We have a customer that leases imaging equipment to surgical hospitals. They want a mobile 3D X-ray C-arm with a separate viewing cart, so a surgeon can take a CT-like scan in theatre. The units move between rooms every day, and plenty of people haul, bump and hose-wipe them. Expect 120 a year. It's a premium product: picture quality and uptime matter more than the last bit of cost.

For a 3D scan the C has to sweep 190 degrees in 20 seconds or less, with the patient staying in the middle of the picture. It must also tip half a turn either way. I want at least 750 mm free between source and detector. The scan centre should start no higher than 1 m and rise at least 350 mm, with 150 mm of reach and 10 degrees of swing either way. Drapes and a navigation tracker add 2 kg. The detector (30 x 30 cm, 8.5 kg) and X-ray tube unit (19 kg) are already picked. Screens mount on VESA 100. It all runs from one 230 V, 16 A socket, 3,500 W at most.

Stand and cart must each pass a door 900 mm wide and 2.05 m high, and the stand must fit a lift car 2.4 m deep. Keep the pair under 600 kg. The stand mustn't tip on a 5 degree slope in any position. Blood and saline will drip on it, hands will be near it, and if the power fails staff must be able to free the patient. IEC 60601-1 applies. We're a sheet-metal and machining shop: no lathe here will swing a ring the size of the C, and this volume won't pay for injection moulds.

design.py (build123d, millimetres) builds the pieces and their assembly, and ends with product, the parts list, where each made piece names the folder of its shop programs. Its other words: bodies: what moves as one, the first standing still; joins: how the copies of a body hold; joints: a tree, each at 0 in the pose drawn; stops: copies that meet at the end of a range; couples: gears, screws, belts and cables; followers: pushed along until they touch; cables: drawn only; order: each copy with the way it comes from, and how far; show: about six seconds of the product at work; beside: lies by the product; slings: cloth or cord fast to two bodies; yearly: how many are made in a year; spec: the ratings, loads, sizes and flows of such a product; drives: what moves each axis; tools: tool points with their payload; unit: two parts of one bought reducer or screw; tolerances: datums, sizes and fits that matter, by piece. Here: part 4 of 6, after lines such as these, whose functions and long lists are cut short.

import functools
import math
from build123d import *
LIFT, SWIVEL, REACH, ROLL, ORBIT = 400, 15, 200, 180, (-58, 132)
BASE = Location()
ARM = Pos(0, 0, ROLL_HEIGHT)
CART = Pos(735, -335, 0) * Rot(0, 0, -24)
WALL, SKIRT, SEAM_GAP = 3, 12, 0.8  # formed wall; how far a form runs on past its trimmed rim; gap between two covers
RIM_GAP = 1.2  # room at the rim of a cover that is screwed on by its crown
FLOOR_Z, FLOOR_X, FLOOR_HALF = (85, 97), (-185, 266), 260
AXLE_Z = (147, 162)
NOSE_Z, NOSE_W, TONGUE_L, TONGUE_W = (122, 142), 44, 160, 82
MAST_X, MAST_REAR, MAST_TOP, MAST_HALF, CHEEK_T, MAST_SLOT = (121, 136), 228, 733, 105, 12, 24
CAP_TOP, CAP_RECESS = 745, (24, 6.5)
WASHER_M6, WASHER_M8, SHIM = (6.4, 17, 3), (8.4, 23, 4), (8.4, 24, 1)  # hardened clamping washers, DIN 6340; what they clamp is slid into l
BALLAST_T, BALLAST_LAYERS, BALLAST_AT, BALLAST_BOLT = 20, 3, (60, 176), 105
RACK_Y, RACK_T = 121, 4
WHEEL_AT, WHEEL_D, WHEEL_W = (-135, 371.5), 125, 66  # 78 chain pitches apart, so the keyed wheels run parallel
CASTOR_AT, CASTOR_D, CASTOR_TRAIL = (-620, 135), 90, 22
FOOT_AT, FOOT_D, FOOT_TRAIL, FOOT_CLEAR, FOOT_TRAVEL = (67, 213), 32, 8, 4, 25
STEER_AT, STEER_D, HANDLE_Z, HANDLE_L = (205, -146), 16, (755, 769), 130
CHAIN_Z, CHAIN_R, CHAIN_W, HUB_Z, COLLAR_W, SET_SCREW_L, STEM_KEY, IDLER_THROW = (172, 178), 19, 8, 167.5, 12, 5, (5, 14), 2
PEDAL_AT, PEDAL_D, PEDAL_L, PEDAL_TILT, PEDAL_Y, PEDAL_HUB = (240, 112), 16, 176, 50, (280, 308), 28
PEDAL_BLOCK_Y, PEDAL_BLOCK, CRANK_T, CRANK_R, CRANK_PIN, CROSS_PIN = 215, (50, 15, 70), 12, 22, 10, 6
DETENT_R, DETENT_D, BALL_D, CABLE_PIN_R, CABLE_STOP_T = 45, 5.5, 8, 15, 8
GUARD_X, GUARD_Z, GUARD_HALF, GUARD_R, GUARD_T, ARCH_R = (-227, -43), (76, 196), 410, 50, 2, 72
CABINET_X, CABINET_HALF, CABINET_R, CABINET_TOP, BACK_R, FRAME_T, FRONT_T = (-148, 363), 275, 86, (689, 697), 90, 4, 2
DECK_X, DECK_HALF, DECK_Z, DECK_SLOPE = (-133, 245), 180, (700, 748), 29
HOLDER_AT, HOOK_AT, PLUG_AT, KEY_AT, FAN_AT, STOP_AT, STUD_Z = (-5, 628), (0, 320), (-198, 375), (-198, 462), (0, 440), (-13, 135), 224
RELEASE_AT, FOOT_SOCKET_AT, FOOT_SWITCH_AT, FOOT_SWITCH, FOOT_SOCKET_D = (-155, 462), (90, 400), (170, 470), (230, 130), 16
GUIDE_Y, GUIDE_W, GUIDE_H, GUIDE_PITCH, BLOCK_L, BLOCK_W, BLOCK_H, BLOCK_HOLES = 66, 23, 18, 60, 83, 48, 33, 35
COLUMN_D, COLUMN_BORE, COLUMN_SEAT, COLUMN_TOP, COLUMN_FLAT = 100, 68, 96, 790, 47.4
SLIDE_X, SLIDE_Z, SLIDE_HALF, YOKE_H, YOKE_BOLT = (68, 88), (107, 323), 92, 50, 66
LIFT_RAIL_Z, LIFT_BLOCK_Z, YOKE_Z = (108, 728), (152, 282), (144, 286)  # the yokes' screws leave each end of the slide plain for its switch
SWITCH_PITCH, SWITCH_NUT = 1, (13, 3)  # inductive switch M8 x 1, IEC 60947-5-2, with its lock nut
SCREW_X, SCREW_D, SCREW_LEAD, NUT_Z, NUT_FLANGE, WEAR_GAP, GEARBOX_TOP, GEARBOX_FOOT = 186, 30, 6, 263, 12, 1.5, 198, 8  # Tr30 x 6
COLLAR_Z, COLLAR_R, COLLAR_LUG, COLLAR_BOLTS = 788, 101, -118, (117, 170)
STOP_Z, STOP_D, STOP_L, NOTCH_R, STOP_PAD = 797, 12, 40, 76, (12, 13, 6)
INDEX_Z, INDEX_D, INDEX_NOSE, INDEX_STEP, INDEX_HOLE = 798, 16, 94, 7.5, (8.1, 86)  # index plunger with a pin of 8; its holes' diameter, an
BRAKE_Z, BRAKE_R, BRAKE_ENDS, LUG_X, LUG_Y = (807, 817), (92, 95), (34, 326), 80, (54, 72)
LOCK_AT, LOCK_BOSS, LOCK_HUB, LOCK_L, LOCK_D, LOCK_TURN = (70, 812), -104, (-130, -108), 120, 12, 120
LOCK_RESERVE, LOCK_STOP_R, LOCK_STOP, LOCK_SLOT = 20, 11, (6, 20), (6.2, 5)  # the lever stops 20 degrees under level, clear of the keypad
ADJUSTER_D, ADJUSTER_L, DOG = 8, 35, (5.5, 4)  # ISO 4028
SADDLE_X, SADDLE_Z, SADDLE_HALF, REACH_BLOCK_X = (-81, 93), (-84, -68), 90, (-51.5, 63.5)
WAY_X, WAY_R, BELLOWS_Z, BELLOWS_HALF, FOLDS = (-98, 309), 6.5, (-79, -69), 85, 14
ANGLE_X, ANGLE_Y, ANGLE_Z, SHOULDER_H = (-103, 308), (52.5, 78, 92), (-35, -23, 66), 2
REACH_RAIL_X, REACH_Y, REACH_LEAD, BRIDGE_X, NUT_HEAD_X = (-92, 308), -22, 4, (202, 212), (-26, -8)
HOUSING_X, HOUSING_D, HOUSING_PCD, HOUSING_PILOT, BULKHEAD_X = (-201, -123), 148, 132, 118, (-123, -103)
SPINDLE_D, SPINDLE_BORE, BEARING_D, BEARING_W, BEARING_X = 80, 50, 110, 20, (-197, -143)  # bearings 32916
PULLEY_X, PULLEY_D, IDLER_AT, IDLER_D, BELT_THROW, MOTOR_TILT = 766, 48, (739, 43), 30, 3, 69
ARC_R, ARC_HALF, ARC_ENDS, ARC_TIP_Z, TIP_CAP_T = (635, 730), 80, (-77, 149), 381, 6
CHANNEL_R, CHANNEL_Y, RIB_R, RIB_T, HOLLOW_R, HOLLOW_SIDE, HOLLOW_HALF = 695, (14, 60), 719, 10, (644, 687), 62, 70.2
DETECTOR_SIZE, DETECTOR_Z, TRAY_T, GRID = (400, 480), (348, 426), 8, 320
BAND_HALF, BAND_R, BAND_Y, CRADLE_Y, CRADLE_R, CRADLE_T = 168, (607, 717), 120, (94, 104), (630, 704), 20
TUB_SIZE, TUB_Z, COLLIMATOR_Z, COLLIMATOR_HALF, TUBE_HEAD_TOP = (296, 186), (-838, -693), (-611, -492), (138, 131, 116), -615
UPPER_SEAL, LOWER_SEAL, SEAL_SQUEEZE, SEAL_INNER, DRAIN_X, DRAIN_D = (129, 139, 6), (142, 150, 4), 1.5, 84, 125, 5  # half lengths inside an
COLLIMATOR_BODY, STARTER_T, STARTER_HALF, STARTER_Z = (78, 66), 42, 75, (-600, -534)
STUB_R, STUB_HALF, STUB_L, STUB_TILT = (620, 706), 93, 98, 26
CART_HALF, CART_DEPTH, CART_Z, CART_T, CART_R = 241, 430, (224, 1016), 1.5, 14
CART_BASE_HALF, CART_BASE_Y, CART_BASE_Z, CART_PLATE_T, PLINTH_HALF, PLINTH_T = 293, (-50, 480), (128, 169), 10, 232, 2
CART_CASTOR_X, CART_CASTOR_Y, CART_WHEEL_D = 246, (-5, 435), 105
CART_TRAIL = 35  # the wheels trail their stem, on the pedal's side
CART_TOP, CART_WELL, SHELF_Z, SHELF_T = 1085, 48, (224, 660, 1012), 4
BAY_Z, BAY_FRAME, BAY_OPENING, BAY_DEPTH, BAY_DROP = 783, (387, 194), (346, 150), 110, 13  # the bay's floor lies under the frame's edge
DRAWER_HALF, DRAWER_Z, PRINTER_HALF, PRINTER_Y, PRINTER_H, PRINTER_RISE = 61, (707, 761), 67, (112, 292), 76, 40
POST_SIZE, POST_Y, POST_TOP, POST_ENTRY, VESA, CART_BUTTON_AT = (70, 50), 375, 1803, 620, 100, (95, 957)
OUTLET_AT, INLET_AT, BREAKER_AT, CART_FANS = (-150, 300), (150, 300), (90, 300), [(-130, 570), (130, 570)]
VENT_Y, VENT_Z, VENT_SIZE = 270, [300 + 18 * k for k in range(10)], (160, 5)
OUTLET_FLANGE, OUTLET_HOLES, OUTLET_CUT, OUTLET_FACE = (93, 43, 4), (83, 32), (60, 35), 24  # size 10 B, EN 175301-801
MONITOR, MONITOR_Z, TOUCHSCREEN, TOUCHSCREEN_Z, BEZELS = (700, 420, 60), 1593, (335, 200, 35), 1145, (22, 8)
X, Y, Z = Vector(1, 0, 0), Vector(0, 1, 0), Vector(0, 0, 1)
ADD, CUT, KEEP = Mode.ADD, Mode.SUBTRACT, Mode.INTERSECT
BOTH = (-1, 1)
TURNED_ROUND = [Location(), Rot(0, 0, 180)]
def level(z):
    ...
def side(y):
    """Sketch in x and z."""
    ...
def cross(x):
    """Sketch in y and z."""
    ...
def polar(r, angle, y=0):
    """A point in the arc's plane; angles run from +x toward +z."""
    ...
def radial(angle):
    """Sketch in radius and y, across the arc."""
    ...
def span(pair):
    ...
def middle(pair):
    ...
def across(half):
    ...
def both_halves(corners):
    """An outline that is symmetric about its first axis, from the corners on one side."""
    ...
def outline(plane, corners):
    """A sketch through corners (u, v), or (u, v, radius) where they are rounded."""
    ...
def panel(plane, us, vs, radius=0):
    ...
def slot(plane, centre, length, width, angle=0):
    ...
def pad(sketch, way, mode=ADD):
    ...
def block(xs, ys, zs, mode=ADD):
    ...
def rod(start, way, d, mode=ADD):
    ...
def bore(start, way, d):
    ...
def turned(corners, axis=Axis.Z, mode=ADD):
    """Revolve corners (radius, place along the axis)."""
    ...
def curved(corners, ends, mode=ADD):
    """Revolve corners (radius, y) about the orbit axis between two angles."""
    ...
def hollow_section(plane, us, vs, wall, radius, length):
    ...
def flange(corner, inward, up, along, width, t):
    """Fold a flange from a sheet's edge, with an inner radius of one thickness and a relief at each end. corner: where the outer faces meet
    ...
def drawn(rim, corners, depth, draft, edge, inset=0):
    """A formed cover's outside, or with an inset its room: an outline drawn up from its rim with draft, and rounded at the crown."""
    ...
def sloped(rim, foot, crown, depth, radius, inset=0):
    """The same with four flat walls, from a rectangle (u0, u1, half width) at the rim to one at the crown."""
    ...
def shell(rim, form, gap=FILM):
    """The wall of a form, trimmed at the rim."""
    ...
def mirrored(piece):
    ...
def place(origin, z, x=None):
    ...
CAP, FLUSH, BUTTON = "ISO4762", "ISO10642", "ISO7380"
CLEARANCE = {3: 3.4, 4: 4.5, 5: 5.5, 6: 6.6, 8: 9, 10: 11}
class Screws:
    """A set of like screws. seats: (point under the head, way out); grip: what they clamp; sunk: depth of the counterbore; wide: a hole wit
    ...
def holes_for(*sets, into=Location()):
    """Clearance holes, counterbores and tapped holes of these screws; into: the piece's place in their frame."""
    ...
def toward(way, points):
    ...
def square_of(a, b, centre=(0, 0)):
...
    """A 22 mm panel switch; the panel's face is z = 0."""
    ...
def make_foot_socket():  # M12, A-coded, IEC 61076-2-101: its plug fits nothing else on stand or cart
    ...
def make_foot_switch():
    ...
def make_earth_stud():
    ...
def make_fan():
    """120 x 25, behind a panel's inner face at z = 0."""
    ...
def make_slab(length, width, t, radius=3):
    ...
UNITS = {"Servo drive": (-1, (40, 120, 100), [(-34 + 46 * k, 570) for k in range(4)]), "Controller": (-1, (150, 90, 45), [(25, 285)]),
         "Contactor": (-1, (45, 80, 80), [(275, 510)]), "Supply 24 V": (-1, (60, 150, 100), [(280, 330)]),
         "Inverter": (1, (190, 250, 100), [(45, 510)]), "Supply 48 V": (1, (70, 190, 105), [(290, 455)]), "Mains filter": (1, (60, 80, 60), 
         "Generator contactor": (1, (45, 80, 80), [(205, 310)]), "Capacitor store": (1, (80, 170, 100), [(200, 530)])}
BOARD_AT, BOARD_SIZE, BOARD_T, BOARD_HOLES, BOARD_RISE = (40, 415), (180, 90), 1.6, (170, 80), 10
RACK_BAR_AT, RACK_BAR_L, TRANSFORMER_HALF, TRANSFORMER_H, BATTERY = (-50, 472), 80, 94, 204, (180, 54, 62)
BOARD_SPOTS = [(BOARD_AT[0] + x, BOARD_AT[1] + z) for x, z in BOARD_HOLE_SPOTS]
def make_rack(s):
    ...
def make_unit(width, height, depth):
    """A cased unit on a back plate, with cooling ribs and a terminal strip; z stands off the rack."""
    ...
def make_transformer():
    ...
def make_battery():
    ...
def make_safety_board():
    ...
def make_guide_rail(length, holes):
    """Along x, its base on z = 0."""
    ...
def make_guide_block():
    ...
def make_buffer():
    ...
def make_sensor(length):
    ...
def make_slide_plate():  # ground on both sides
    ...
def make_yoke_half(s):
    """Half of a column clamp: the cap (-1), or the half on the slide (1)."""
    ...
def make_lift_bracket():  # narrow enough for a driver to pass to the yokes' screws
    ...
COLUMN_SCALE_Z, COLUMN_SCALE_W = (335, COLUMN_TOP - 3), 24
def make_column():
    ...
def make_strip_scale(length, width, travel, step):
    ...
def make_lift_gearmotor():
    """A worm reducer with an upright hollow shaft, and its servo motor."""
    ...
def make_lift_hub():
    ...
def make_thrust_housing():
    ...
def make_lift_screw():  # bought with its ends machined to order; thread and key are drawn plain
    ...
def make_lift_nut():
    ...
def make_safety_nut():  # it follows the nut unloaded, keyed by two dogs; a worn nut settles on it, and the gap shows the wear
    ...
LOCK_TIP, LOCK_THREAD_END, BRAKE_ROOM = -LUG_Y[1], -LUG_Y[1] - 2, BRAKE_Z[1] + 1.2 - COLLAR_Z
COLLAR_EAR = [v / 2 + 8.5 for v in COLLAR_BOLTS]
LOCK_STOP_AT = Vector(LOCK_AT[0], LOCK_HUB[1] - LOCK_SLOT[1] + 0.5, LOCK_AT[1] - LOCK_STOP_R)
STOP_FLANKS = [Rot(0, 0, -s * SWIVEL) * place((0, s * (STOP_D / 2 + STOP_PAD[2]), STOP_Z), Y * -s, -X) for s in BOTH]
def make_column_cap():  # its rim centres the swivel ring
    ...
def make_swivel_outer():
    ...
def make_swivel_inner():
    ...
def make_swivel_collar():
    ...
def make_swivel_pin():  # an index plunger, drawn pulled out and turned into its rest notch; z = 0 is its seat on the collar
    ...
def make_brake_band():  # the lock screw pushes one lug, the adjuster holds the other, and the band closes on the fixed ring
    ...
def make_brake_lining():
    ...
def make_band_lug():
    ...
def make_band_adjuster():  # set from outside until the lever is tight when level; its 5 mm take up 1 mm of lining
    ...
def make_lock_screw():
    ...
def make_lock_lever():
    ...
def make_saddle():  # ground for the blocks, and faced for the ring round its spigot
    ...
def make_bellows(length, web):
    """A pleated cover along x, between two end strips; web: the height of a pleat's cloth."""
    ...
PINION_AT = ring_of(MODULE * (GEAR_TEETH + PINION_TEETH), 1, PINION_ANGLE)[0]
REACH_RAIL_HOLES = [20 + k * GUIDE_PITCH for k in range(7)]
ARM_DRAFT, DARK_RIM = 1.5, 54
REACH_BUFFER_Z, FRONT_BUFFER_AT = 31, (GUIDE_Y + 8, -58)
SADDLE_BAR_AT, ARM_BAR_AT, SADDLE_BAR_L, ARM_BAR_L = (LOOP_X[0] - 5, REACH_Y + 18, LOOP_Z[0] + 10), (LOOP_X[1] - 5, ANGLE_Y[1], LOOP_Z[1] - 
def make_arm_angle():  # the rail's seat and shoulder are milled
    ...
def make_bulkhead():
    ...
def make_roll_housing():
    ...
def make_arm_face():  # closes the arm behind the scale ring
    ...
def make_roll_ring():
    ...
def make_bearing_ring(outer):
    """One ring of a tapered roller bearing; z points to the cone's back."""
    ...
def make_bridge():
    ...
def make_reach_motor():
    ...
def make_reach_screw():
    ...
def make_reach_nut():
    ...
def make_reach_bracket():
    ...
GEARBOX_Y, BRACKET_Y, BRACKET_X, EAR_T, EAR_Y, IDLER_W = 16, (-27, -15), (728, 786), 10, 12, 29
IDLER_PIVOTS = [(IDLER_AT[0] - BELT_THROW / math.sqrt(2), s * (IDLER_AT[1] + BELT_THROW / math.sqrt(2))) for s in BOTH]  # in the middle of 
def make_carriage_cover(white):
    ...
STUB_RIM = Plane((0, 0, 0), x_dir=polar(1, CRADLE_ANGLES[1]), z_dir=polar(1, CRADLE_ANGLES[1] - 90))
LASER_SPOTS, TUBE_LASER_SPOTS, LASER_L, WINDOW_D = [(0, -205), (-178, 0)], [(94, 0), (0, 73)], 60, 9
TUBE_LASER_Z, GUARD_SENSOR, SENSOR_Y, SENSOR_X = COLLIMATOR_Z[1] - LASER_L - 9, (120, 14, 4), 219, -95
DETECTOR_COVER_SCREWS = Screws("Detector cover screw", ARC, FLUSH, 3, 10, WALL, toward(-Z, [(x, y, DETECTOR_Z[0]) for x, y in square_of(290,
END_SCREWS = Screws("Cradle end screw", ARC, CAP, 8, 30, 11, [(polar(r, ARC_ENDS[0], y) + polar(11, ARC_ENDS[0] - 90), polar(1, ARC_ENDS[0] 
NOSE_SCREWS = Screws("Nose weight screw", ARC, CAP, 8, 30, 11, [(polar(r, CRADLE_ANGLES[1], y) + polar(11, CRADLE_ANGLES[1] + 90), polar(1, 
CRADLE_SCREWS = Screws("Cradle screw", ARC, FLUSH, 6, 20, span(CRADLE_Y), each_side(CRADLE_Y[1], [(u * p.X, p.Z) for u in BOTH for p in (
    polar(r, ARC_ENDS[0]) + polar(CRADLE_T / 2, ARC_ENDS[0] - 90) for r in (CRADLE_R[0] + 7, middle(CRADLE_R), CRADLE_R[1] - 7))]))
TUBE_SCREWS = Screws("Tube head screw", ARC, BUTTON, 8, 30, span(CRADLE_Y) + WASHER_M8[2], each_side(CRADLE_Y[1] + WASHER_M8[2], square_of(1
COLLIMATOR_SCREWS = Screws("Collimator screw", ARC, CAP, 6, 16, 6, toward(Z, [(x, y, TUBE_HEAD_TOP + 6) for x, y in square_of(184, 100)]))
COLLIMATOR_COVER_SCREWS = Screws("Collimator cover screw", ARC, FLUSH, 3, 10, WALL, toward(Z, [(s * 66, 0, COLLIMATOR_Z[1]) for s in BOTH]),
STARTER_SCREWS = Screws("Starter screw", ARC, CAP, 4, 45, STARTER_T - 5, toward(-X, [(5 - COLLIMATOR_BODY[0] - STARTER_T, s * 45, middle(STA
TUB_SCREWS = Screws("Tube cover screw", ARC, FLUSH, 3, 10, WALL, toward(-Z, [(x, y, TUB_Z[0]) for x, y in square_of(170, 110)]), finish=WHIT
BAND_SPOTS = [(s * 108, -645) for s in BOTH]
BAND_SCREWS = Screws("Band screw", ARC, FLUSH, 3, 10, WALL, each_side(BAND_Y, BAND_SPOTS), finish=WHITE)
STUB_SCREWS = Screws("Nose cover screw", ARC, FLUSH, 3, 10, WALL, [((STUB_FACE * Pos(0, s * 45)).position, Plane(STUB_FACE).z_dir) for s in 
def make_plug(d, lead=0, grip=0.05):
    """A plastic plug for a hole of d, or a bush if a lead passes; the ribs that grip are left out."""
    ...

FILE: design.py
def make_laser():
    with BuildPart() as laser:
        turned([(0, -LASER_L), (6, -LASER_L), (6, 0), (4, 0), (4, 4), (0, 4)])
    return laser.part


DETECTOR_RIM = Plane((0, 0, DETECTOR_Z[1] - TRAY_T), x_dir=X, z_dir=-Z)


def detector_form(inset=0):
    x, y = DETECTOR_SIZE[0] / 2, DETECTOR_SIZE[1] / 2
    return drawn(DETECTOR_RIM, both_halves([(x, y, 16), (-x, y, 16)]), span(DETECTOR_Z) - TRAY_T, 3, 8, inset)


def make_detector_cover():
    with BuildPart() as cover:
        shell(DETECTOR_RIM, detector_form, RIM_GAP)
        pad(panel(level(DETECTOR_Z[0]), across(GRID / 2 + 1), across(GRID / 2 + 1), 13), Z * WALL, CUT)
        for x, y in LASER_SPOTS:
            bore((x, y, DETECTOR_Z[0]), Z * WALL, WINDOW_D)
        holes_for(DETECTOR_COVER_SCREWS)
    return cover.part


def make_cradle_end():
    plane, way = radial(ARC_ENDS[0]), polar(CRADLE_T, ARC_ENDS[0] - 90)
    with BuildPart() as plate:
        pad(panel(plane, CRADLE_R, across(CRADLE_Y[0]), 2), way)
        pad(slot(plane, (middle(HOLLOW_R), 0), 90, 34, 90), way, CUT)
        holes_for(END_SCREWS, CRADLE_SCREWS)
    return plate.part


def band_outline(plane, inset=0):
    with BuildSketch(plane) as sketch:
        Circle(BAND_R[1] - inset)
        Circle(BAND_R[0] + inset, mode=CUT)
        Rectangle(2 * (BAND_HALF - inset), BAND_R[1], align=(Align.CENTER, Align.MAX), mode=KEEP)
        fillet(sketch.vertices(), 10 - inset)
    return sketch.sketch


def make_cradle_cheek():
    with BuildPart() as cheek:
        pad(band_outline(side(-CRADLE_Y[0])), -Y * span(CRADLE_Y))
        for x, z in BAND_SPOTS:
            bore((x, -CRADLE_Y[0], z), -Y * span(CRADLE_Y), 3)
        holes_for(CRADLE_SCREWS, TUBE_SCREWS)
    return cheek.part


BAND_RIM = side(-CRADLE_Y[1])


def band_form(inset=0):
    """Its walls lean in from the cradle's cheek: gently above and at the ends, steeply below."""
    (inner, outer), heights = BAND_R, (-SKIRT - inset, BAND_Y - CRADLE_Y[1] - inset)
    walls = [(start + lean * h + math.copysign(inset * math.hypot(1, lean), lean), -CRADLE_Y[1] - h) for start, lean in ((inner, 0.4), (outer, -1.4), (BAND_HALF, -0.08)) for h in heights]
    with BuildPart() as form:
        curved([walls[0], walls[2], walls[3], walls[1]], (-110, -70))
        pad(outline(level(-800), [walls[4], walls[5], *((-x, y) for x, y in (walls[5], walls[4]))]), Z * 300, KEEP)
        fillet(form.edges() - form.faces().sort_by(Axis.Y)[-1].edges(), 6 - inset)
    return form.part


def make_band():
    with BuildPart() as cover:
        shell(BAND_RIM, band_form)
        holes_for(BAND_SCREWS)
    return cover.part


def make_tube_head():
    low = TUB_Z[0] + WALL
    with BuildPart() as head:
        pad(panel(level(low), across(108), across(78), 14), Z * (TUBE_HEAD_TOP - low))
        block(across(88), across(CRADLE_Y[0]), (-686, -624))
        with Locations(*((s * 108, y, -760) for s in BOTH for y in range(-54, 55, 12))):
            Box(36, 3, 120)
        holes_for(TUBE_SCREWS, COLLIMATOR_SCREWS, TUB_SCREWS)
    return head.part


def make_collimator():
    with BuildPart() as collimator:
        pad(panel(level(TUBE_HEAD_TOP), across(102), across(66), 8), Z * 6)
        pad(panel(level(TUBE_HEAD_TOP + 6), *map(across, COLLIMATOR_BODY), 8), Z * (COLLIMATOR_Z[1] - WALL - TUBE_HEAD_TOP - 6))
        for x, y in TUBE_LASER_SPOTS:
            block((x - 16 if x else -8, x + 8), (y - 16 if y else -8, y + 8), (TUBE_HEAD_TOP + 6, TUBE_LASER_Z))
            bore((x, y, TUBE_LASER_Z), -Z * 8, 8)
        holes_for(COLLIMATOR_SCREWS, COLLIMATOR_COVER_SCREWS, STARTER_SCREWS)
    return collimator.part


def make_starter():  # it spins the anode and heats the filament
    with BuildPart() as starter:
        pad(panel(cross(-COLLIMATOR_BODY[0]), across(STARTER_HALF), STARTER_Z, 4), -X * STARTER_T)
        holes_for(STARTER_SCREWS)
    return starter.part


def make_cover_seal(inner, outer, t):  # closed-cell EPDM on a cover's rim, drawn free: it is squeezed between the cradle's cheeks and against its ends
    with BuildPart() as seal:
        pad(panel(Plane.XY, across(outer), across(CRADLE_Y[0] + SEAL_SQUEEZE), 3), Z * t)
        pad(panel(Plane.XY, across(inner), across(SEAL_INNER), 12), Z * t, CUT)
    return seal.part


COLLIMATOR_RIM = level(COLLIMATOR_Z[0])


def collimator_form(inset=0):
    low, top, half = COLLIMATOR_Z[0] - SKIRT, COLLIMATOR_Z[1], CRADLE_Y[0] - 3 - inset
    foot, waist, crown = COLLIMATOR_HALF
    with BuildPart() as form:
        with BuildSketch(side(half + 1)):
            with BuildLine():
                for s in BOTH:
                    ThreePointArc((s * foot, low), (s * waist, middle(COLLIMATOR_Z)), (s * crown, top))
                Line((-crown, top), (crown, top))
                Polyline((-foot, low), (-foot, low - SKIRT), (foot, low - SKIRT), (foot, low))
            make_face()
            offset(amount=-inset, kind=Kind.INTERSECTION)
        extrude(amount=2 * half + 2)
        pad(outline(cross(-foot - 2), [(-half - 0.6, low), (half + 0.6, low), (half - 6, top), (6 - half, top)]), X * (2 * foot + 4), KEEP)
        fillet(form.edges() - form.faces().sort_by(Axis.Z)[0].edges(), 8 - inset)
    return form.part


def make_collimator_cover():  # closed over the beam, so that spills run off it
    with BuildPart() as cover:
        shell(COLLIMATOR_RIM, collimator_form)
        for x, y in TUBE_LASER_SPOTS:
            bore((x, y, COLLIMATOR_Z[1]), -Z * (WALL + 1), WINDOW_D)
        holes_for(COLLIMATOR_COVER_SCREWS)
    return cover.part


TUB_RIM = Plane((0, 0, TUB_Z[1]), x_dir=X, z_dir=-Z)


def tub_form(inset=0):
    x, y = TUB_SIZE[0] / 2, TUB_SIZE[1] / 2
    return drawn(TUB_RIM, both_halves([(x, y, 14), (-x, y, 14)]), span(TUB_Z), 1.5, 8, inset)


def make_tube_cover():
    with BuildPart() as cover:
        shell(TUB_RIM, tub_form)
        for s in BOTH:  # what does get in runs out here
            bore((s * DRAIN_X, 0, TUB_Z[0]), Z * WALL, DRAIN_D)
        holes_for(TUB_SCREWS)
    return cover.part


def stub_profile(plane, radii, start, short, lean=0):
    """The nose seen from the side, in radius and length."""
    end = lambda r: STUB_L - short + (r - middle(STUB_R)) * math.tan(math.radians(STUB_TILT))
    return outline(plane, [(radii[0], start), (radii[1], start), (radii[1] - lean, end(radii[1] - lean)), (radii[0] + lean, end(radii[0] + lean))])


def stub_side(y):
    return Plane((0, y, 0), x_dir=STUB_RIM.x_dir, z_dir=STUB_RIM.x_dir.cross(STUB_RIM.z_dir))


def nose_form(inset=0):
    low, half = -SKIRT - inset, STUB_HALF - inset
    with BuildPart() as form:
        pad(stub_profile(stub_side(-half), (STUB_R[0] + inset, STUB_R[1] - inset), low, inset / math.cos(math.radians(STUB_TILT)), 2.5), Y * 2 * half)
        pad(outline(Plane(STUB_RIM.x_dir * 600, x_dir=STUB_RIM.y_dir, z_dir=STUB_RIM.x_dir), [(-half, low), (half, low), (half - 4, 130), (4 - half, 130)]), STUB_RIM.x_dir * 120, KEEP)
        fillet(form.edges() - form.faces().sort_by(Axis((0, 0, 0), STUB_RIM.z_dir))[0].edges(), 8 - inset)
    return form.part


def make_nose_cover():
    with BuildPart() as cover:
        shell(STUB_RIM, nose_form)
        holes_for(STUB_SCREWS)
    return cover.part


NOSE_WEIGHT_R, NOSE_WEIGHT_HALF = (628.5, 693.5), 80


def make_nose_weight():  # it offsets the arc's back, as the trim weight does from above
    with BuildPart() as weight:
        pad(stub_profile(stub_side(-NOSE_WEIGHT_HALF), NOSE_WEIGHT_R, 0, WALL / math.cos(math.radians(STUB_TILT))), Y * 2 * NOSE_WEIGHT_HALF)
        holes_for(NOSE_SCREWS, STUB_SCREWS)
    return weight.part


# ---------------------------------------------------------------- viewing cart
PLATE_Z = (CART_BASE_Z[1] - WALL - CART_PLATE_T, CART_BASE_Z[1] - WALL)
SHELF_REAR, SHELF_LIP, CLINCH_HOLE = POST_Y + POST_SIZE[1] + SHELF_T, 34, 5.4
# name: (width, depth, height), middle (x, y)
CART_UNITS = {"Computer": ((170, 330, 370), (-125, 195)), "Backup supply": ((150, 320, 220), (125, 195))}
PRINTER_Z = SHELF_Z[1] + SHELF_T + PRINTER_RISE
PRINTER_SPOTS = square_of(2 * (PRINTER_HALF + 7), span(PRINTER_Y) - 40, (0, middle(PRINTER_Y)))
CART_CASTORS = [(s * CART_CASTOR_X, y) for y in CART_CASTOR_Y for s in BOTH]
SCREEN_HEIGHTS = (MONITOR_Z, TOUCHSCREEN_Z)

CART_BASE_SCREWS = Screws("Cart base screw", CART, FLUSH, 3, 10, WALL, toward(Z, [(x, y, CART_BASE_Z[1]) for x, y in square_of(524, 340, (0, 215))]), finish=SLATE, tapped=10)
CART_FLOOR_SCREWS = Screws("Cart floor screw", CART, BUTTON, 4, 10, SHELF_T, toward(Z, [(x, y, SHELF_Z[0] + SHELF_T) for x, y in square_of(50, 260, (0, 190))]))
CART_POST_SCREWS = Screws("Cart post screw", CART, FLUSH, 4, 10, SHELF_T, toward(Y, [(s * 20, SHELF_REAR, z + 21) for z in SHELF_Z for s in BOTH]), tapped=5)
CART_UNIT_SCREWS = Screws("Cart unit screw", CART, BUTTON, 4, 6, 2, toward(Z, [(x + s * (size[0] / 2 + 8), y + 60, SHELF_Z[0] + SHELF_T + 2) for size, (x, y) in CART_UNITS.values() for s in BOTH]))
PRINTER_SCREWS = Screws("Printer screw", CART, CAP, 3, 6, 2, toward(Z, [(x, y, PRINTER_Z + 2) for x, y in PRINTER_SPOTS]))
CART_BACK_SCREWS = Screws("Cart back screw", CART, BUTTON, 4, 6, CART_T, toward(Y, [(s * 190, SHELF_REAR + CART_T, z + 21) for z in SHELF_Z[:2] for s in BOTH]), finish=WHITE)
CART_FAN_SCREWS = Screws("Cart fan screw", CART, BUTTON, 4, 10, CART_T, toward(Y, [(x + u, SHELF_REAR + CART_T, z + v) for x, z in CART_FANS for u, v in FAN_HOLES]), finish=WHITE)
OUTLET_SCREWS = Screws("Outlet screw", CART, BUTTON, 4, 10, OUTLET_FLANGE[2], toward(Y, [(x, SHELF_REAR + CART_T + OUTLET_FLANGE[2], z) for x, z in square_of(*OUTLET_HOLES, OUTLET_AT)]))
CART_TOP_SCREWS = Screws("Cart top screw", CART, FLUSH, 3, 10, WALL, toward(Z, [(x, y, CART_TOP - CART_WELL) for x, y in square_of(300, 200, (0, 200))]), finish=WHITE)
VESA_PLATE_SCREWS = Screws("VESA plate screw", CART, FLUSH, 4, 10, 5, toward(-Y, [(x, POST_Y - 5, z) for height in SCREEN_HEIGHTS for x, z in square_of(40, 70, (0, height))]))
CART_LAMP_SCREWS = Screws("Cart lamp screw", CART, FLUSH, 4, 12, 4, toward(Y, [(0, POST_Y + POST_SIZE[1], POST_TOP - 12)]))
VESA_SCREWS = Screws("VESA screw", CART, CAP, 4, 12, 5, toward(Y, [(x, POST_Y, z) for height in SCREEN_HEIGHTS for x, z in square_of(VESA, VESA, (0, height))]))  # VESA 100


def make_cart_plate():
    with BuildPart() as plate:
        pad(panel(level(PLATE_Z[0]), across(CART_BASE_HALF - 16), (CART_BASE_Y[0] + 16, CART_BASE_Y[1] - 16), 14), Z * CART_PLATE_T)
        for x, y in CART_CASTORS:
            bore((x, y, PLATE_Z[0]), Z * CART_PLATE_T, 12)
        holes_for(CART_BASE_SCREWS)
    return plate.part


CART_BASE_RIM, CART_TOP_RIM = level(CART_BASE_Z[0]), level(CART_Z[1])


def cart_base_form(inset=0):
    half, depth = CART_BASE_HALF, span(CART_BASE_Y) / 2
    return sloped(CART_BASE_RIM, (-half, half, depth), (2 - half, half - 2, depth - 2), span(CART_BASE_Z), 12, inset)


CART_MIDDLE = Pos(0, middle(CART_BASE_Y))


def make_cart_base():
    with BuildPart() as cover:
        shell(CART_BASE_RIM, cart_base_form)
        pad(panel(level(PLATE_Z[1]), across(PLINTH_HALF + 3), across(CART_DEPTH / 2 - 7), 7), Z * WALL, CUT)
        holes_for(CART_BASE_SCREWS, into=CART_MIDDLE)
    return cover.part


def make_plinth():
    t, top, (y0, y1), half = PLINTH_T, CART_Z[0], (10, CART_DEPTH - 10), PLINTH_HALF
    gap, drop = 2 * t + 0.5, CART_Z[0] - PLATE_Z[1]
    with BuildPart() as plinth:
        block((2 * t - half, half - 2 * t), (y0 + 2 * t, y1 - 2 * t), (top - t, top))
        for corner, inward, along in (((gap - half, y0), Y, X * 2 * (half - gap)), ((gap - half, y1), -Y, X * 2 * (half - gap)),
                                      ((-half, y0 + gap), X, Y * (y1 - y0 - 2 * gap)), ((half, y0 + gap), -X, Y * (y1 - y0 - 2 * gap))):
            plane = Plane((*corner, top), x_dir=inward, z_dir=inward.cross(-Z))
            pad(outline(plane, [(3 * t, 0), (3 * t, t), (t, t, t), (t, drop), (0, drop), (0, 0, 2 * t)]), along)
        for seat in CART_FLOOR_SCREWS.seats + CART_UNIT_SCREWS.seats:
            bore((seat.position.X, seat.position.Y, top), -Z * t, CLINCH_HOLE)
    return plinth.part


def make_clinch_nut():
    with BuildPart() as nut:
        turned([(2, -0.9), (CLINCH_HOLE / 2, -0.9), (CLINCH_HOLE / 2, 0), (3.95, 0), (3.95, 2), (2, 2)])
    return nut.part


def make_cart_castor():
    """Stem, body and brake pedal; the wheels' axle runs along x."""
    top, r = PLATE_Z[0], CART_WHEEL_D / 2
    with BuildPart() as castor:
        turned([(0, r + 20), (17, r + 20), (17, 2 * r + 3), (26, 2 * r + 3), (26, top - 28), (20, top - 26), (20, top), (6, top), (6, top + CART_PLATE_T - 0.5), (0, top + CART_PLATE_T - 0.5)])
        rod((-17, -CART_TRAIL, r), X * 34, 2 * r - 20)
        pad(outline(side(-CART_TRAIL - r - 1), [(-25, 2 * r + 16, 6), (25, 2 * r + 16, 6), (22, 60, 20), (0, 36, 10), (-22, 60, 20)]), -Y * 6)
        block(across(12), (-CART_TRAIL - r - 1, 0), (2 * r - 14, 2 * r + 10))
        bore((-17, -CART_TRAIL, r), X * 34, 16.1)
    return castor.part


def make_cart_shell():
    t, half, rear = CART_T, CART_HALF, SHELF_REAR + CART_T
    with BuildPart() as body:
        pad(outline(level(CART_Z[0]), [(-half, rear), (-half, 0, CART_R), (half, 0, CART_R), (half, rear), (half - t, rear), (half - t, t, CART_R - t), (t - half, t, CART_R - t), (t - half, rear)]), Z * span(CART_Z))
        pad(panel(side(0), across(BAY_OPENING[0] / 2 + 8), (BAY_Z - BAY_OPENING[1] / 2 - BAY_DROP - WALL - 1.5, BAY_Z + BAY_OPENING[1] / 2 + 8), 24), Y * t, CUT)
        bore((CART_BUTTON_AT[0], 0, CART_BUTTON_AT[1]), Y * t, 22.5)
        for s in BOTH:
            pad(panel(side(0), (s * 16 - 7.5, s * 16 + 7.5), (985, 992), 1), Y * t, CUT)  # USB-A sockets
            for z in VENT_Z:  # vents
                pad(slot(cross(s * half), (VENT_Y, z), *VENT_SIZE), X * -s * t, CUT)
    return body.part


def make_power_button():
    with BuildPart() as button:
        turned([(0, -40), (11, -40), (11, 0), (18, 0), (17, 2.5), (13, 2.5), (13, 1.5), (0, 1.5)])
    return button.part


def make_cart_shelf():
    t, half, (width, depth) = SHELF_T, CART_HALF - CART_T, POST_SIZE
    with BuildPart() as shelf:
        pad(outline(Plane.XY, [(-half, SHELF_REAR), (-half, CART_T, CART_R), (half, CART_T, CART_R), (half, SHELF_REAR)]), Z * t)
        flange((16 - half, SHELF_REAR, 0), -Y, Z, X * 2 * (half - 16), SHELF_LIP, t)
        block(across(width / 2 + 0.5), (POST_Y - 0.5, SHELF_REAR - t), (-1, 3 * t), CUT)
        block(across(width / 2 + 0.5), (POST_Y, SHELF_REAR + 1), (-1, 3 * t), CUT)
        bore((0, 352, 0), Z * t, 30)
        holes_for(CART_UNIT_SCREWS, CART_FLOOR_SCREWS, CART_POST_SCREWS, CART_BACK_SCREWS, into=Pos(0, 0, SHELF_Z[0]))
        for seat in CART_TOP_SCREWS.seats + PRINTER_SCREWS.seats:
            bore((seat.position.X, seat.position.Y, 0), Z * t, 3)
    return shelf.part


def make_cart_back():
    with BuildPart() as back:
        pad(panel(side(SHELF_REAR), across(CART_HALF - CART_T - 1), (CART_Z[0], CART_Z[1] - 1), 3), Y * CART_T)
        for k in range(8):
            pad(slot(side(SHELF_REAR), (0, 860 + 14 * k), 240, 5), Y * CART_T, CUT)
            for x, z in CART_FANS:  # the fans draw air in by the side vents, past computer and backup supply
                pad(slot(side(SHELF_REAR), (x, z + 12 * (k - 3.5)), 86, 7), Y * CART_T, CUT)
        for x, z in (INLET_AT, BREAKER_AT):
            bore((x, SHELF_REAR, z), Y * CART_T, 22.5)
        pad(panel(side(SHELF_REAR), *((at - size / 2, at + size / 2) for at, size in zip(OUTLET_AT, OUTLET_CUT)), 2), Y * CART_T, CUT)
        for x, z in square_of(*OUTLET_HOLES, OUTLET_AT):
            bore((x, SHELF_REAR, z), Y * CART_T, CLINCH_HOLE)
        holes_for(CART_BACK_SCREWS, CART_FAN_SCREWS)
    return back.part


def make_cart_outlet():  # the trunk's socket, with sunk contacts in three modules: mains and earth, signals, and Ethernet
    (length, width, t), (long, wide) = OUTLET_FLANGE, (size / 2 - 0.5 for size in OUTLET_CUT)
    with BuildPart() as outlet:
        pad(panel(Plane.XY, across(length / 2), across(width / 2), 4), Z * t)
        pad(panel(Plane.XY, across(long + 7), across(width / 2), 5), Z * (OUTLET_FACE + 5))
        pad(panel(Plane.XY, across(long), across(wide), 2), -Z * 40)
        pad(panel(level(OUTLET_FACE), across(long + 2), across(wide + 1), 2), Z * 5, CUT)
        for x, y, d in (*((-19, y, 4) for y in (-10, 0, 10)), *((x, y, 1.6) for x in across(3) for y in (-9, -3, 3, 9))):
            bore((x, y, OUTLET_FACE), -Z * 15, d)
        block((14, 24), across(6), (OUTLET_FACE - 15, OUTLET_FACE), CUT)
        for x, y in square_of(*OUTLET_HOLES):
            bore((x, y, 0), Z * t, CLEARANCE[4])
    return outlet.part


def make_cart_post():
    width, depth = POST_SIZE
    with BuildPart() as post:
        hollow_section(level(CART_Z[0]), across(width / 2), (POST_Y, POST_Y + depth), 4, 6, POST_TOP - CART_Z[0])
        holes_for(CART_POST_SCREWS, VESA_PLATE_SCREWS, CART_LAMP_SCREWS)
        for z in (POST_ENTRY, *SCREEN_HEIGHTS):  # cable ways
            bore((0, POST_Y, z), Y * 4, 22)
    return post.part


def cart_top_outside(inset):
    return sloped(CART_TOP_RIM, (-CART_HALF, CART_HALF, CART_DEPTH / 2 + 10), (22 - CART_HALF, CART_HALF - 22, CART_DEPTH / 2 - 4), CART_TOP - CART_Z[1], 10, inset)


def cart_top_form(inset=0):
    with BuildPart() as form:
        add(cart_top_outside(inset))
        add(sloped(Plane((0, 10, CART_TOP), x_dir=X, z_dir=-Z), (-190, 190, 172), (-180, 180, 162), CART_WELL, 12, -inset), mode=CUT)
        fillet(form.faces().sort_by(Axis.Z)[-1].inner_wires()[0].edges(), 6 - inset)
    return form.part


CART_TOP_AT = Pos(0, CART_DEPTH / 2 + 10)


def make_cart_top():
    with BuildPart() as top:
        shell(CART_TOP_RIM, cart_top_form)
        pad(panel(level(CART_Z[1]), across(POST_SIZE[0] / 2 + 2), (POST_Y - CART_TOP_AT.position.Y - 2, POST_Y + POST_SIZE[1] + 5 - CART_TOP_AT.position.Y), 6), Z * 80, CUT)
        holes_for(CART_TOP_SCREWS, into=CART_TOP_AT)
    return top.part


def make_cart_corner():
    with BuildPart() as guard:
        add(cart_top_outside(-2.2))
        add(cart_top_outside(-0.1), mode=CUT)
        front = -CART_DEPTH / 2 - 10
        pad(outline(side(front - 5), [(CART_HALF - 32, CART_Z[1]), (CART_HALF + 5, CART_Z[1]), (CART_HALF + 5, CART_TOP - 4), (CART_HALF - 52, CART_TOP - 4)]), Y * 70, KEEP)
    return guard.part


BAY_RIM = Plane((0, 0, BAY_Z - BAY_DROP / 2), x_dir=-X, z_dir=Y)


def bay_form(inset=0):
    width, height = BAY_OPENING[0], BAY_OPENING[1] + BAY_DROP
    return drawn(BAY_RIM, both_halves([(width / 2 + WALL, height / 2 + WALL, 19), (-width / 2 - WALL, height / 2 + WALL, 19)]), BAY_DEPTH, 3, 8, inset)


def make_bay():
    with BuildPart() as bay:
        shell(BAY_RIM, bay_form)
        pad(panel(side(BAY_DEPTH), across(DRAWER_HALF + 1), (DRAWER_Z[0] - 1, DRAWER_Z[1] + 1), 7), -Y * WALL, CUT)
    return bay.part


def make_bay_frame():
    with BuildPart() as frame:
        (width, height), (inner_w, inner_h) = BAY_FRAME, BAY_OPENING
        pad(outline(side(0), [(-width / 2, BAY_Z - height / 2, 26), (width / 2, BAY_Z - height / 2, 26), (width / 2, BAY_Z + height / 2, 40), (-width / 2, BAY_Z + height / 2, 40)]), -Y * 6)
        pad(panel(side(0), across(inner_w / 2), (BAY_Z - inner_h / 2, BAY_Z + inner_h / 2), 16), -Y * 6, CUT)
    return frame.part


def make_cart_unit(width, depth, height):
    with BuildPart() as unit:
        pad(panel(Plane.XY, across(width / 2), across(depth / 2), 8), Z * height)
        block(across(width / 2 + 15), (45, 75), (0, 2))
        for s in BOTH:
            bore((s * (width / 2 + 8), 60, 0), Z * 2, CLEARANCE[4])
    return unit.part


def make_printer():  # its paper drawer stands in the bay's back wall, and pulls out into the bay to be loaded; the drawer is drawn shut
    front, (low, top) = BAY_DEPTH - WALL - 2, DRAWER_Z
    with BuildPart() as printer:
        pad(panel(side(PRINTER_Y[0]), across(PRINTER_HALF), (PRINTER_Z, PRINTER_Z + PRINTER_H), 3), Y * span(PRINTER_Y))
        pad(panel(side(front), across(DRAWER_HALF), DRAWER_Z, 6), Y * (PRINTER_Y[0] - front))
        pad(slot(side(front), (0, top - 6), 2 * DRAWER_HALF - 8, 2.5), Y * 6, CUT)  # paper slot
        pad(slot(side(front), (0, low + 14), 44, 9), Y * 5, CUT)  # grip
        for x, y in PRINTER_SPOTS:
            block((0, x + math.copysign(6, x)), (y - 8, y + 8), (PRINTER_Z, PRINTER_Z + 2))
        holes_for(PRINTER_SCREWS)
    return printer.part


def make_vesa_plate():  # VESA 100
    with BuildPart() as plate:
        pad(panel(side(POST_Y), across(62), across(62), 8), -Y * 5)
        bore((0, POST_Y, 0), -Y * 5, 22)
        holes_for(VESA_SCREWS, VESA_PLATE_SCREWS, into=Pos(0, 0, MONITOR_Z))
    return plate.part


def make_screen(size, height, bezel):  # VESA 100
    width, tall, depth = size
    with BuildPart() as screen:
        pad(panel(side(POST_Y - 5 - depth), across(width / 2), (height - tall / 2, height + tall / 2), 6), Y * 0.5 * depth)
        pad(panel(side(POST_Y - 5), across(0.36 * width), (height - 0.36 * tall, height + 0.36 * tall), 14), -Y * 0.5 * depth)
        pad(panel(side(POST_Y - 5 - depth), across(width / 2 - bezel), (height - tall / 2 + bezel, height + tall / 2 - bezel)), Y * 2, CUT)
        holes_for(VESA_SCREWS)
    return screen.part


def make_cart_lamp():
    width, depth = POST_SIZE
    with BuildPart() as lamp:
        pad(panel(level(POST_TOP), across(92), (POST_Y - 20, POST_Y + depth), 10), Z * 26)
        pad(panel(level(POST_TOP), across(width / 2 - 4.5), (POST_Y + 5, POST_Y + depth - 4), 2), -Z * 25)
        holes_for(CART_LAMP_SCREWS)
    return lamp.part


# ---------------------------------------------------------------- assembly
ON_STEERING, ON_PEDAL, ON_SCREW, ON_LOCK = Pos(*STEER_AT), Pos(PEDAL_AT[0], 0, PEDAL_AT[1]), Pos(SCREW_X, 0), Pos(LOCK_AT[0], 0, LOCK_AT[1])
WHEELS, CASTORS = ([Pos(x, s * y) for s in BOTH] for x, y in (WHEEL_AT, CASTOR_AT))
PLUNGERS = [place((PEDAL_AT[0], s * (PEDAL_BLOCK_Y - PEDAL_BLOCK[1] / 2), PEDAL_AT[1] + DETENT_R), Y * -s) for s in BOTH]
STEERING_COLLAR = ON_STEERING * Pos(0, 0, MAST_TOP - COLLAR_W - 0.2)
PINION_TOOTH = -Vector(0, *PINION_AT)
ON_PULLEY = place((PULLEY_X, 14, 0), -Y, X)
FEET = [Pos(FOOT_AT[0], s * FOOT_AT[1]) for s in BOTH]
ON_IDLERS = [place((IDLER_AT[0], BRACKET_Y[1], math.copysign(IDLER_AT[1], z)), Y, (x - IDLER_AT[0], 0, z - math.copysign(IDLER_AT[1], z))) for x, z in IDLER_PIVOTS]
BELLOWS_X = [(WAY_X[0], SADDLE_X[0]), (SADDLE_X[1], WAY_X[1])]


def on_panels(x, z):
    return [Pos(x, 0, z) * turn * Pos(0, -CABINET_HALF) for turn in TURNED_ROUND]


def on_rack(name):
    s, size, spots = UNITS[name]
    return [place((x, s * RACK_Y, z), Y * s, X * -s) * unit for unit in [make_unit(*size)] for x, z in spots]

def on_shelf(name):
    size, (x, y) = CART_UNITS[name]
    return CART * Pos(x, y, SHELF_Z[0] + SHELF_T) * make_cart_unit(*size)


def pane(size, height, bezel):
    return CART * side(POST_Y - 3 - size[2]).location * Pos(0, height) * make_slab(size[0] - 2 * bezel - 2.4, size[1] - 2 * bezel - 2.4, 2, 0)


def on_back(spot, way=X):
    return place((CABINET_X[1] if way == X else BACK_X, *spot), way)


def on_cart_back(spot):
    return CART * place((spot[0], SHELF_REAR + CART_T, spot[1]), Y, X)


def washers_for(screws, size):
    return [screws.frame * seat * washer(*size, -size[2]) for seat in screws.seats]


def each(places, piece, frame=BASE):
    return [frame * spot * piece for spot in places]


if __name__ == "__main__":
    side_frame, side_panel, deck_rail, rail_nose, arm_angle = make_side_frame(), make_side_panel(), make_deck_rail(), make_rail_nose(), make_arm_angle()
    white_cover, dark_cover, cart_corner, mast_cheek = make_carriage_cover(True), make_carriage_cover(False), make_cart_corner(), make_mast_cheek()
    buffer, guide_block, panel_nut, cross_pin, fan = make_buffer(), make_guide_block(), make_nut(22, 27, 4), pin(CROSS_PIN, PEDAL_HUB), make_fan()
    cup, cone, ring_6001, core_6001 = make_bearing_ring(True), make_bearing_ring(False), washer(17.1, 28, 8), washer(12, 17.1, 8)
    roll_bearings = [place((BEARING_X[0] + BEARING_W, 0, 0), -X), place((BEARING_X[1], 0, 0), X)]
    wall_lean = math.radians(ARM_DRAFT)
    assembly = Compound(children=[
        BASE * make_floor_plate(),  # Floor plate-1
        BASE * make_cross_beam(),  # Cross beam-1
        BASE * make_leg(),  # Leg-1
        BASE * make_nose_plate(),  # Nose plate-1
        BASE * make_axle_plate(),  # Axle plate-1
        BASE * mirrored(mast_cheek),  # Near mast cheek-1
        BASE * mast_cheek,  # Far mast cheek-1
        BASE * make_mast_plate(),  # Mast plate-1
        *each([Pos(BALLAST_AT[0], 0, FLOOR_Z[1] + k * BALLAST_T) * turn * Pos(0, BALLAST_AT[1]) for k in range(BALLAST_LAYERS) for turn in TURNED_ROUND], make_ballast()),  # Ballast
        *each(WHEELS, make_wheel_head()),  # Wheel head
        *each(WHEELS, wheel_fork(WHEEL_D, 0, AXLE_Z[0] - 13, CHAIN_Z[1] - AXLE_Z[0] + 13, keyed=True)),  # Wheel fork
        *each([spot * turn for spot in WHEELS for turn in TURNED_ROUND], make_cable_pusher(WHEEL_D)),  # Wheel pusher
        *each([spot * Pos(0, 0, WHEEL_D / 2) for spot in WHEELS], twin_wheel(WHEEL_D, WHEEL_W, 18.4)),  # Main wheel
        *each(CASTORS, make_castor_head()),  # Castor head
        *each(CASTORS, wheel_fork(CASTOR_D, CASTOR_TRAIL, NOSE_Z[0] - 20, 15)),  # Castor fork
        *each([spot * Pos(CASTOR_TRAIL, 0) * turn for spot in CASTORS for turn in TURNED_ROUND], make_cable_pusher(CASTOR_D)),  # Castor pusher
        *each([spot * Pos(CASTOR_TRAIL, 0, CASTOR_D / 2) for spot in CASTORS], twin_wheel(CASTOR_D, 60, 18.4)),  # Castor wheel
        *each(FEET, make_tip_foot()),  # Anti-tip foot
        *each(FEET, make_foot_roller()),  # Foot roller
        *each(WHEELS, make_sprocket(True)),  # Sprocket
        ON_STEERING * make_sprocket(False),  # Handle sprocket-1
        *each([Pos(x, y) for x, y in IDLER_SPOTS], make_chain_idler()),  # Chain idler
        BASE * make_chain(),  # Chain-1
        ON_STEERING * make_steering_shaft(),  # Steering shaft-1
        ON_STEERING * make_steering_handle(),  # Steering handle-1
        ON_STEERING * place((0, -14, middle(HANDLE_Z)), Y) * pin(5, 28),  # Handle pin-1
        ON_STEERING * Pos(0, 0, DECK_Z[1]) * make_steering_seal(),  # Steering seal-1
        *each([ON_STEERING * Pos(0, 0, z) for z in (FLOOR_Z[1], CAP_TOP)], make_flanged_bush()),  # Steering bush
        ON_STEERING * place((0, -13, HUB_Z), Y) * pin(5, 26),  # Sprocket pin-1
        STEERING_COLLAR * make_shaft_collar(),  # Steering collar-1
        STEERING_COLLAR * place((STEER_D / 2 + 6, 0, COLLAR_W / 2), X) * make_set_screw(6, 6),  # Collar set screw-1
        *each([spot * place((STEER_D / 2 + SET_SCREW_L, 0, HUB_Z), X) for spot in WHEELS], make_set_screw(5, SET_SCREW_L)),  # Hub set screw
        ON_PEDAL * make_pedal_shaft(),  # Pedal shaft-1
        *each([Pos(0, s * middle(PEDAL_Y)) * Rot(0, PEDAL_TILT, 0) for s in BOTH], make_pedal(), ON_PEDAL),  # Pedal
        *each([Pos(0, s * middle(PEDAL_Y)) * Rot(0, PEDAL_TILT, 0) * Pos(0, 0, -PEDAL_HUB / 2) for s in BOTH], cross_pin, ON_PEDAL),  # Pedal pin
        *each([Pos(0, s * CRANK_Y) for s in BOTH], make_brake_crank(), ON_PEDAL),  # Brake crank
        *each([place(polar(-PEDAL_HUB / 2, CRANK_PIN, s * CRANK_Y), polar(1, CRANK_PIN)) for s in BOTH], cross_pin, ON_PEDAL),  # Crank pin
        *each([place(polar(CABLE_PIN_R, CABLE_PIN_ANGLE, s * (CRANK_Y + CRANK_T / 2)), Y * -s) for s in BOTH], cross_pin, ON_PEDAL),  # Cable pin
        *each([Pos(PEDAL_AT[0], s * PEDAL_BLOCK_Y, FLOOR_Z[1]) for s in BOTH], make_pedal_block()),  # Pedal block
        *each([Pos(PEDAL_AT[0], s * PEDAL_BLOCK_Y, PEDAL_BLOCK_TOP + CABLE_STOP_T / 2) * Rot(90 - 90 * s, 0, 0) for s in BOTH], make_cable_stop()),  # Cable stop
        *each([Pos(BOWDEN_AT[0], s * BOWDEN_AT[1], PEDAL_BLOCK_TOP + CABLE_STOP_T) for s in BOTH], make_cable_adjuster()),  # Cable adjuster
        *each(PLUNGERS, make_plunger_body()),  # Plunger body
        *each(PLUNGERS, make_plunger_ball()),  # Plunger ball
        BASE * make_wheel_guard(),  # Wheel guard-1
        *each([Pos(WHEEL_AT[0], 0) * turn * Pos(-WHEEL_AT[0], GUARD_HALF - 3) for turn in TURNED_ROUND], make_guard_end()),  # Guard end
        BASE * make_leg_cover(),  # Leg cover-1
        Pos(LEG_SPACER_X, 0, AXLE_Z[0]) * make_spacer(40),  # Leg spacer-1
        BASE * side_frame,  # Far side frame-1
        BASE * mirrored(side_frame),  # Near side frame-1
        *each([place((x, s * (FLOOR_HALF - FRAME_T), z), Y * s) for s in BOTH for x, z in STANDOFF_SPOTS], washer(3, 4.2, STANDOFF_L)),  # Panel standoff
        *each([place((HOLDER_AT[0], -FLOOR_HALF, HAND_LEAD_Z), -Y), place((CABINET_X[0] + FRONT_T, 0, LAMP_LEAD_Z), X)], make_plug(BUSH_D, 4)),  # Cable bush
        BASE * side_panel,  # Near side panel-1
        BASE * mirrored(side_panel),  # Far side panel-1
        BASE * make_back_panel(),  # Back panel-1
        BASE * make_cabinet_top(),  # Cabinet top-1
        BASE * make_front_cover(),  # Front cover-1
        BASE * make_hood(),  # Hood-1
        BASE * make_mast_cap(),  # Mast cap-1
        *washers_for(MAST_CAP_SCREWS, WASHER_M6),  # Mast cap washer
        BASE * make_deck(),  # Deck-1
        BASE * make_deck_seal(),  # Deck seal-1
        BASE * make_wiper(),  # Wiper-1
        BASE * make_wiper_lip(),  # Wiper lip-1
        BASE * deck_rail,  # Far deck rail-1
        BASE * mirrored(deck_rail),  # Near deck rail-1
        BASE * rail_nose,  # Far rail nose-1
        BASE * mirrored(rail_nose),  # Near rail nose-1
        BASE * make_lamp_housing(),  # Lamp housing-1
        *each([place((CABINET_X[0], seat.position.Y, seat.position.Z), X) for seat in LAMP_SCREWS.seats], washer(4, 5, 6, -6)),  # Lamp insert
        LAMP_FACE.location * make_lamp_lens(),  # Lamp lens-1
        place((CABINET_X[0], 0, 646), -X, Y) * make_slab(60, 24, 4),  # Lamp module-1
        *each(on_panels(*HOLDER_AT), make_switch_holder()),  # Switch holder
        on_panels(*HOLDER_AT)[0] * Pos(0, -25) * make_hand_switch(),  # Hand switch-1
        on_panels(*HOLDER_AT)[1] * Pos(0, -25) * make_lift_crank(),  # Lift crank-1
        *each(on_panels(*HOOK_AT), make_cable_hook()),  # Cable hook
        BASE * make_connector(),  # Trunk connector-1
        *each([Pos(KEYPAD_AT[0], s * KEYPAD_AT[1], ON_DECK) for s in BOTH], make_slab(*KEYPAD_SIZE, 1.5, 6)),  # Keypad
        Pos(*STOP_AT, ON_DECK) * make_button([(9, 6), (9, 14), (18, 16), (18, 26, 6), (0, 28)]),  # Stop button-1
        on_back(KEY_AT) * make_button([(11, 8), (11, 16, 2), (0, 16)]),  # Key switch-1
        on_back(RELEASE_AT) * make_button([(13, 6), (13, 14), (10.5, 14), (10.5, 11), (0, 11)]),  # Release switch-1
        on_back(FOOT_SOCKET_AT) * make_foot_socket(),  # Foot socket-1
        on_back(FOOT_SOCKET_AT, -X) * make_nut(FOOT_SOCKET_D, 20, 4),  # Foot socket nut-1
        Pos(*FOOT_SWITCH_AT) * make_foot_switch(),  # Foot switch-1
        *each([Pos(*STOP_AT, CAP_TOP - 4), *(on_back(spot, -X) for spot in (KEY_AT, RELEASE_AT))], panel_nut),  # Panel nut
        place((CABINET_X[0], 0, STUD_Z), -X) * make_earth_stud(),  # Earth stud-1
        place((CABINET_X[0] + FRONT_T, 0, STUD_Z), X) * make_nut(6, 10, 5.2),  # Earth nut-1
        place((BACK_X, *FAN_AT), X, Y) * fan,  # Fan-1
        BASE * make_rack(-1),  # Near rack-1
        BASE * make_rack(1),  # Far rack-1
        *on_rack("Servo drive"),  # Servo drive
        *on_rack("Controller"),  # Controller
        *on_rack("Contactor"),  # Contactor
        *on_rack("Supply 24 V"),  # Supply 24 V
        *on_rack("Inverter"),  # Inverter
        *on_rack("Supply 48 V"),  # Supply 48 V
        *on_rack("Mains filter"),  # Mains filter
        *on_rack("Generator contactor"),  # Generator contactor
        *on_rack("Capacitor store"),  # Capacitor store
        Pos(*BALLAST_AT, BALLAST_TOP) * make_transformer(),  # Transformer-1
        Pos(BALLAST_AT[0], -BALLAST_AT[1] - 20, BALLAST_TOP) * make_battery(),  # Battery-1
        place((RACK_BAR_AT[0], -RACK_Y, RACK_BAR_AT[1]), -Y, X) * make_spacer(RACK_BAR_L, 5),  # Rack lacing bar-1
        *each([place((x, RACK_T - RACK_Y, z), -Y) for x, z in BOARD_SPOTS], washer(3, 4.2, BOARD_RISE)),  # Board standoff
        place((BOARD_AT[0], RACK_T - RACK_Y - BOARD_RISE, BOARD_AT[1]), -Y, X) * make_safety_board(),  # Stop and brake board-1
        *each([place((MAST_X[0], s * GUIDE_Y, LIFT_RAIL_Z[0]), -X, Z) for s in BOTH], make_guide_rail(span(LIFT_RAIL_Z), LIFT_RAIL_HOLES)),  # Lift rail
        *each([place((middle(SLIDE_X), 0, z), Z * way) for z, way in ((FLOOR_Z[1], 1), (MAST_TOP, -1))], buffer),  # Lift buffer
        *each([place((SWITCH_X, 35, z), X) for z in SWITCH_Z], make_sensor(50)),  # Lift switch
        *each([place((MAST_X[1], 35, z), X) for z in SWITCH_Z], make_nut(8, *SWITCH_NUT)),  # Lift switch nut
        *each([Pos(seat.position.X, seat.position.Y, FLOOR_Z[1]) for seat in GEARBOX_SCREWS.seats], washer(*SHIM)),  # Lift shim
        BASE * make_lift_gearmotor(),  # Lift gearmotor-1
        *washers_for(GEARBOX_SCREWS, WASHER_M8),  # Lift gearmotor washer
        BASE * make_lift_hub(),  # Lift hub-1
        BASE * make_thrust_housing(),  # Thrust housing-1
        ON_SCREW * Pos(0, 0, GEARBOX_TOP + 16) * washer(24, 42, 15),  # Thrust ring-1
        ON_SCREW * make_lift_screw(),  # Lift screw-1
        ON_SCREW * Pos(0, 0, MAST_TOP + 2) * ring_6001,  # Top bearing-1
        ON_SCREW * Pos(0, 0, MAST_TOP + 2) * core_6001,  # Top bearing core-1
        *each([place((MAST_X[0], s * GUIDE_Y, z), -X, Z) for s in BOTH for z in LIFT_BLOCK_Z], guide_block),  # Lift block
        BASE * make_slide_plate(),  # Slide plate-1
        *each([Pos(0, 0, z) for z in YOKE_Z], make_yoke_half(-1)),  # Yoke cap
        *each([Pos(0, 0, z) for z in YOKE_Z], make_yoke_half(1)),  # Yoke
        BASE * make_lift_bracket(),  # Lift bracket-1
        ON_SCREW * make_lift_nut(),  # Lift nut-1
        ON_SCREW * make_safety_nut(),  # Safety nut-1
        BASE * make_column(),  # Column-1
        place((0, -COLUMN_FLAT, middle(COLUMN_SCALE_Z)), -Y, X) * make_strip_scale(span(COLUMN_SCALE_Z), COLUMN_SCALE_W, LIFT, 10),  # Lift scale-1
        BASE * make_column_cap(),  # Column cap-1
        *each([flank * Pos(NOTCH_R + 3.5 + STOP_PAD[0] / 2, 0) for flank in STOP_FLANKS], make_slab(*STOP_PAD, 1)),  # Swivel pad
        BASE * make_swivel_outer(),  # Swivel outer ring-1
        BASE * make_swivel_inner(),  # Swivel inner ring-1
        BASE * make_saddle(),  # Saddle-1
        BASE * make_swivel_collar(),  # Swivel collar-1
        place((COLLAR_LUG, 0, STOP_Z), X) * pin(STOP_D, STOP_L),  # Swivel stop-1
        place((0, COLLAR_LUG, INDEX_Z), -Y) * make_swivel_pin(),  # Swivel pin-1
        ON_LOCK * place((0, LOCK_TIP, 0), -Y, X) * make_lock_screw(),  # Lock screw-1
        BASE * make_brake_band(),  # Brake band-1
        BASE * make_brake_lining(),  # Brake lining-1
        *each([Pos(0, 0, middle(BRAKE_Z)) * turn for turn in (Rot(180, 0, 0), BASE)], make_band_lug()),  # Band lug
        ON_LOCK * place((0, LUG_Y[1], 0), Y, X) * make_band_adjuster(),  # Band adjuster-1
        ON_LOCK * place((0, COLLAR_EAR[1], 0), Y, X) * make_nut(ADJUSTER_D, 13, 4),  # Adjuster nut-1
        place(LOCK_STOP_AT, Y) * pin(*LOCK_STOP),  # Lock stop-1
        ON_LOCK * make_lock_lever(),  # Lock lever-1
        ON_LOCK * Pos(0, middle(LOCK_HUB), -12) * pin(4, 24),  # Lock pin-1
        ON_LOCK * place((0, LOCK_HUB[0], 0), -Y, X) * make_slab(22, 22, 1.5, 10),  # Lock cap-1
        *each([place((x, s * GUIDE_Y, ANGLE_Z[0]), -Z, X) for s in BOTH for x in REACH_BLOCK_X], guide_block, ARM),  # Reach block
        ARM * make_reach_bracket(),  # Reach bracket-1
        ARM * make_reach_nut(),  # Reach nut-1
        ARM * place(SADDLE_BAR_AT, Y, X) * make_spacer(SADDLE_BAR_L, 5),  # Saddle lacing bar-1
        ARM * place(ARM_BAR_AT, -Y, X) * make_spacer(ARM_BAR_L, 5),  # Arm lacing bar-1
        ARM * Pos(BELLOWS_X[0][0], 0) * make_bellows(span(BELLOWS_X[0]), 3.5),  # Front bellows-1
        ARM * Pos(BELLOWS_X[1][0], 0) * make_bellows(span(BELLOWS_X[1]), 0.5),  # Rear bellows-1
        ARM * arm_angle,  # Far arm angle-1
        ARM * mirrored(arm_angle),  # Near arm angle-1
        *each([place((REACH_RAIL_X[0], s * GUIDE_Y, ANGLE_Z[0]), -Z, X) for s in BOTH], make_guide_rail(span(REACH_RAIL_X), REACH_RAIL_HOLES), ARM),  # Reach rail
        ARM * make_bulkhead(),  # Bulkhead-1
        ARM * make_bridge(),  # Bridge-1
        *each([*(place((BULKHEAD_X[1], s * FRONT_BUFFER_AT[0], FRONT_BUFFER_AT[1]), X) for s in BOTH), place((BRIDGE_X[0], REACH_Y, REACH_BUFFER_Z), -X)], buffer, ARM),  # Reach buffer
        ARM * make_reach_motor(),  # Reach motor-1
        ARM * make_reach_screw(),  # Reach screw-1
        ARM * make_roll_housing(),  # Roll housing-1
        *each(roll_bearings, cup, ARM),  # Roll cup
        *each(roll_bearings, cone, ARM),  # Roll cone
        ARM * make_arm_face(),  # Arm face-1
        ARM * make_roll_ring(),  # Roll ring-1
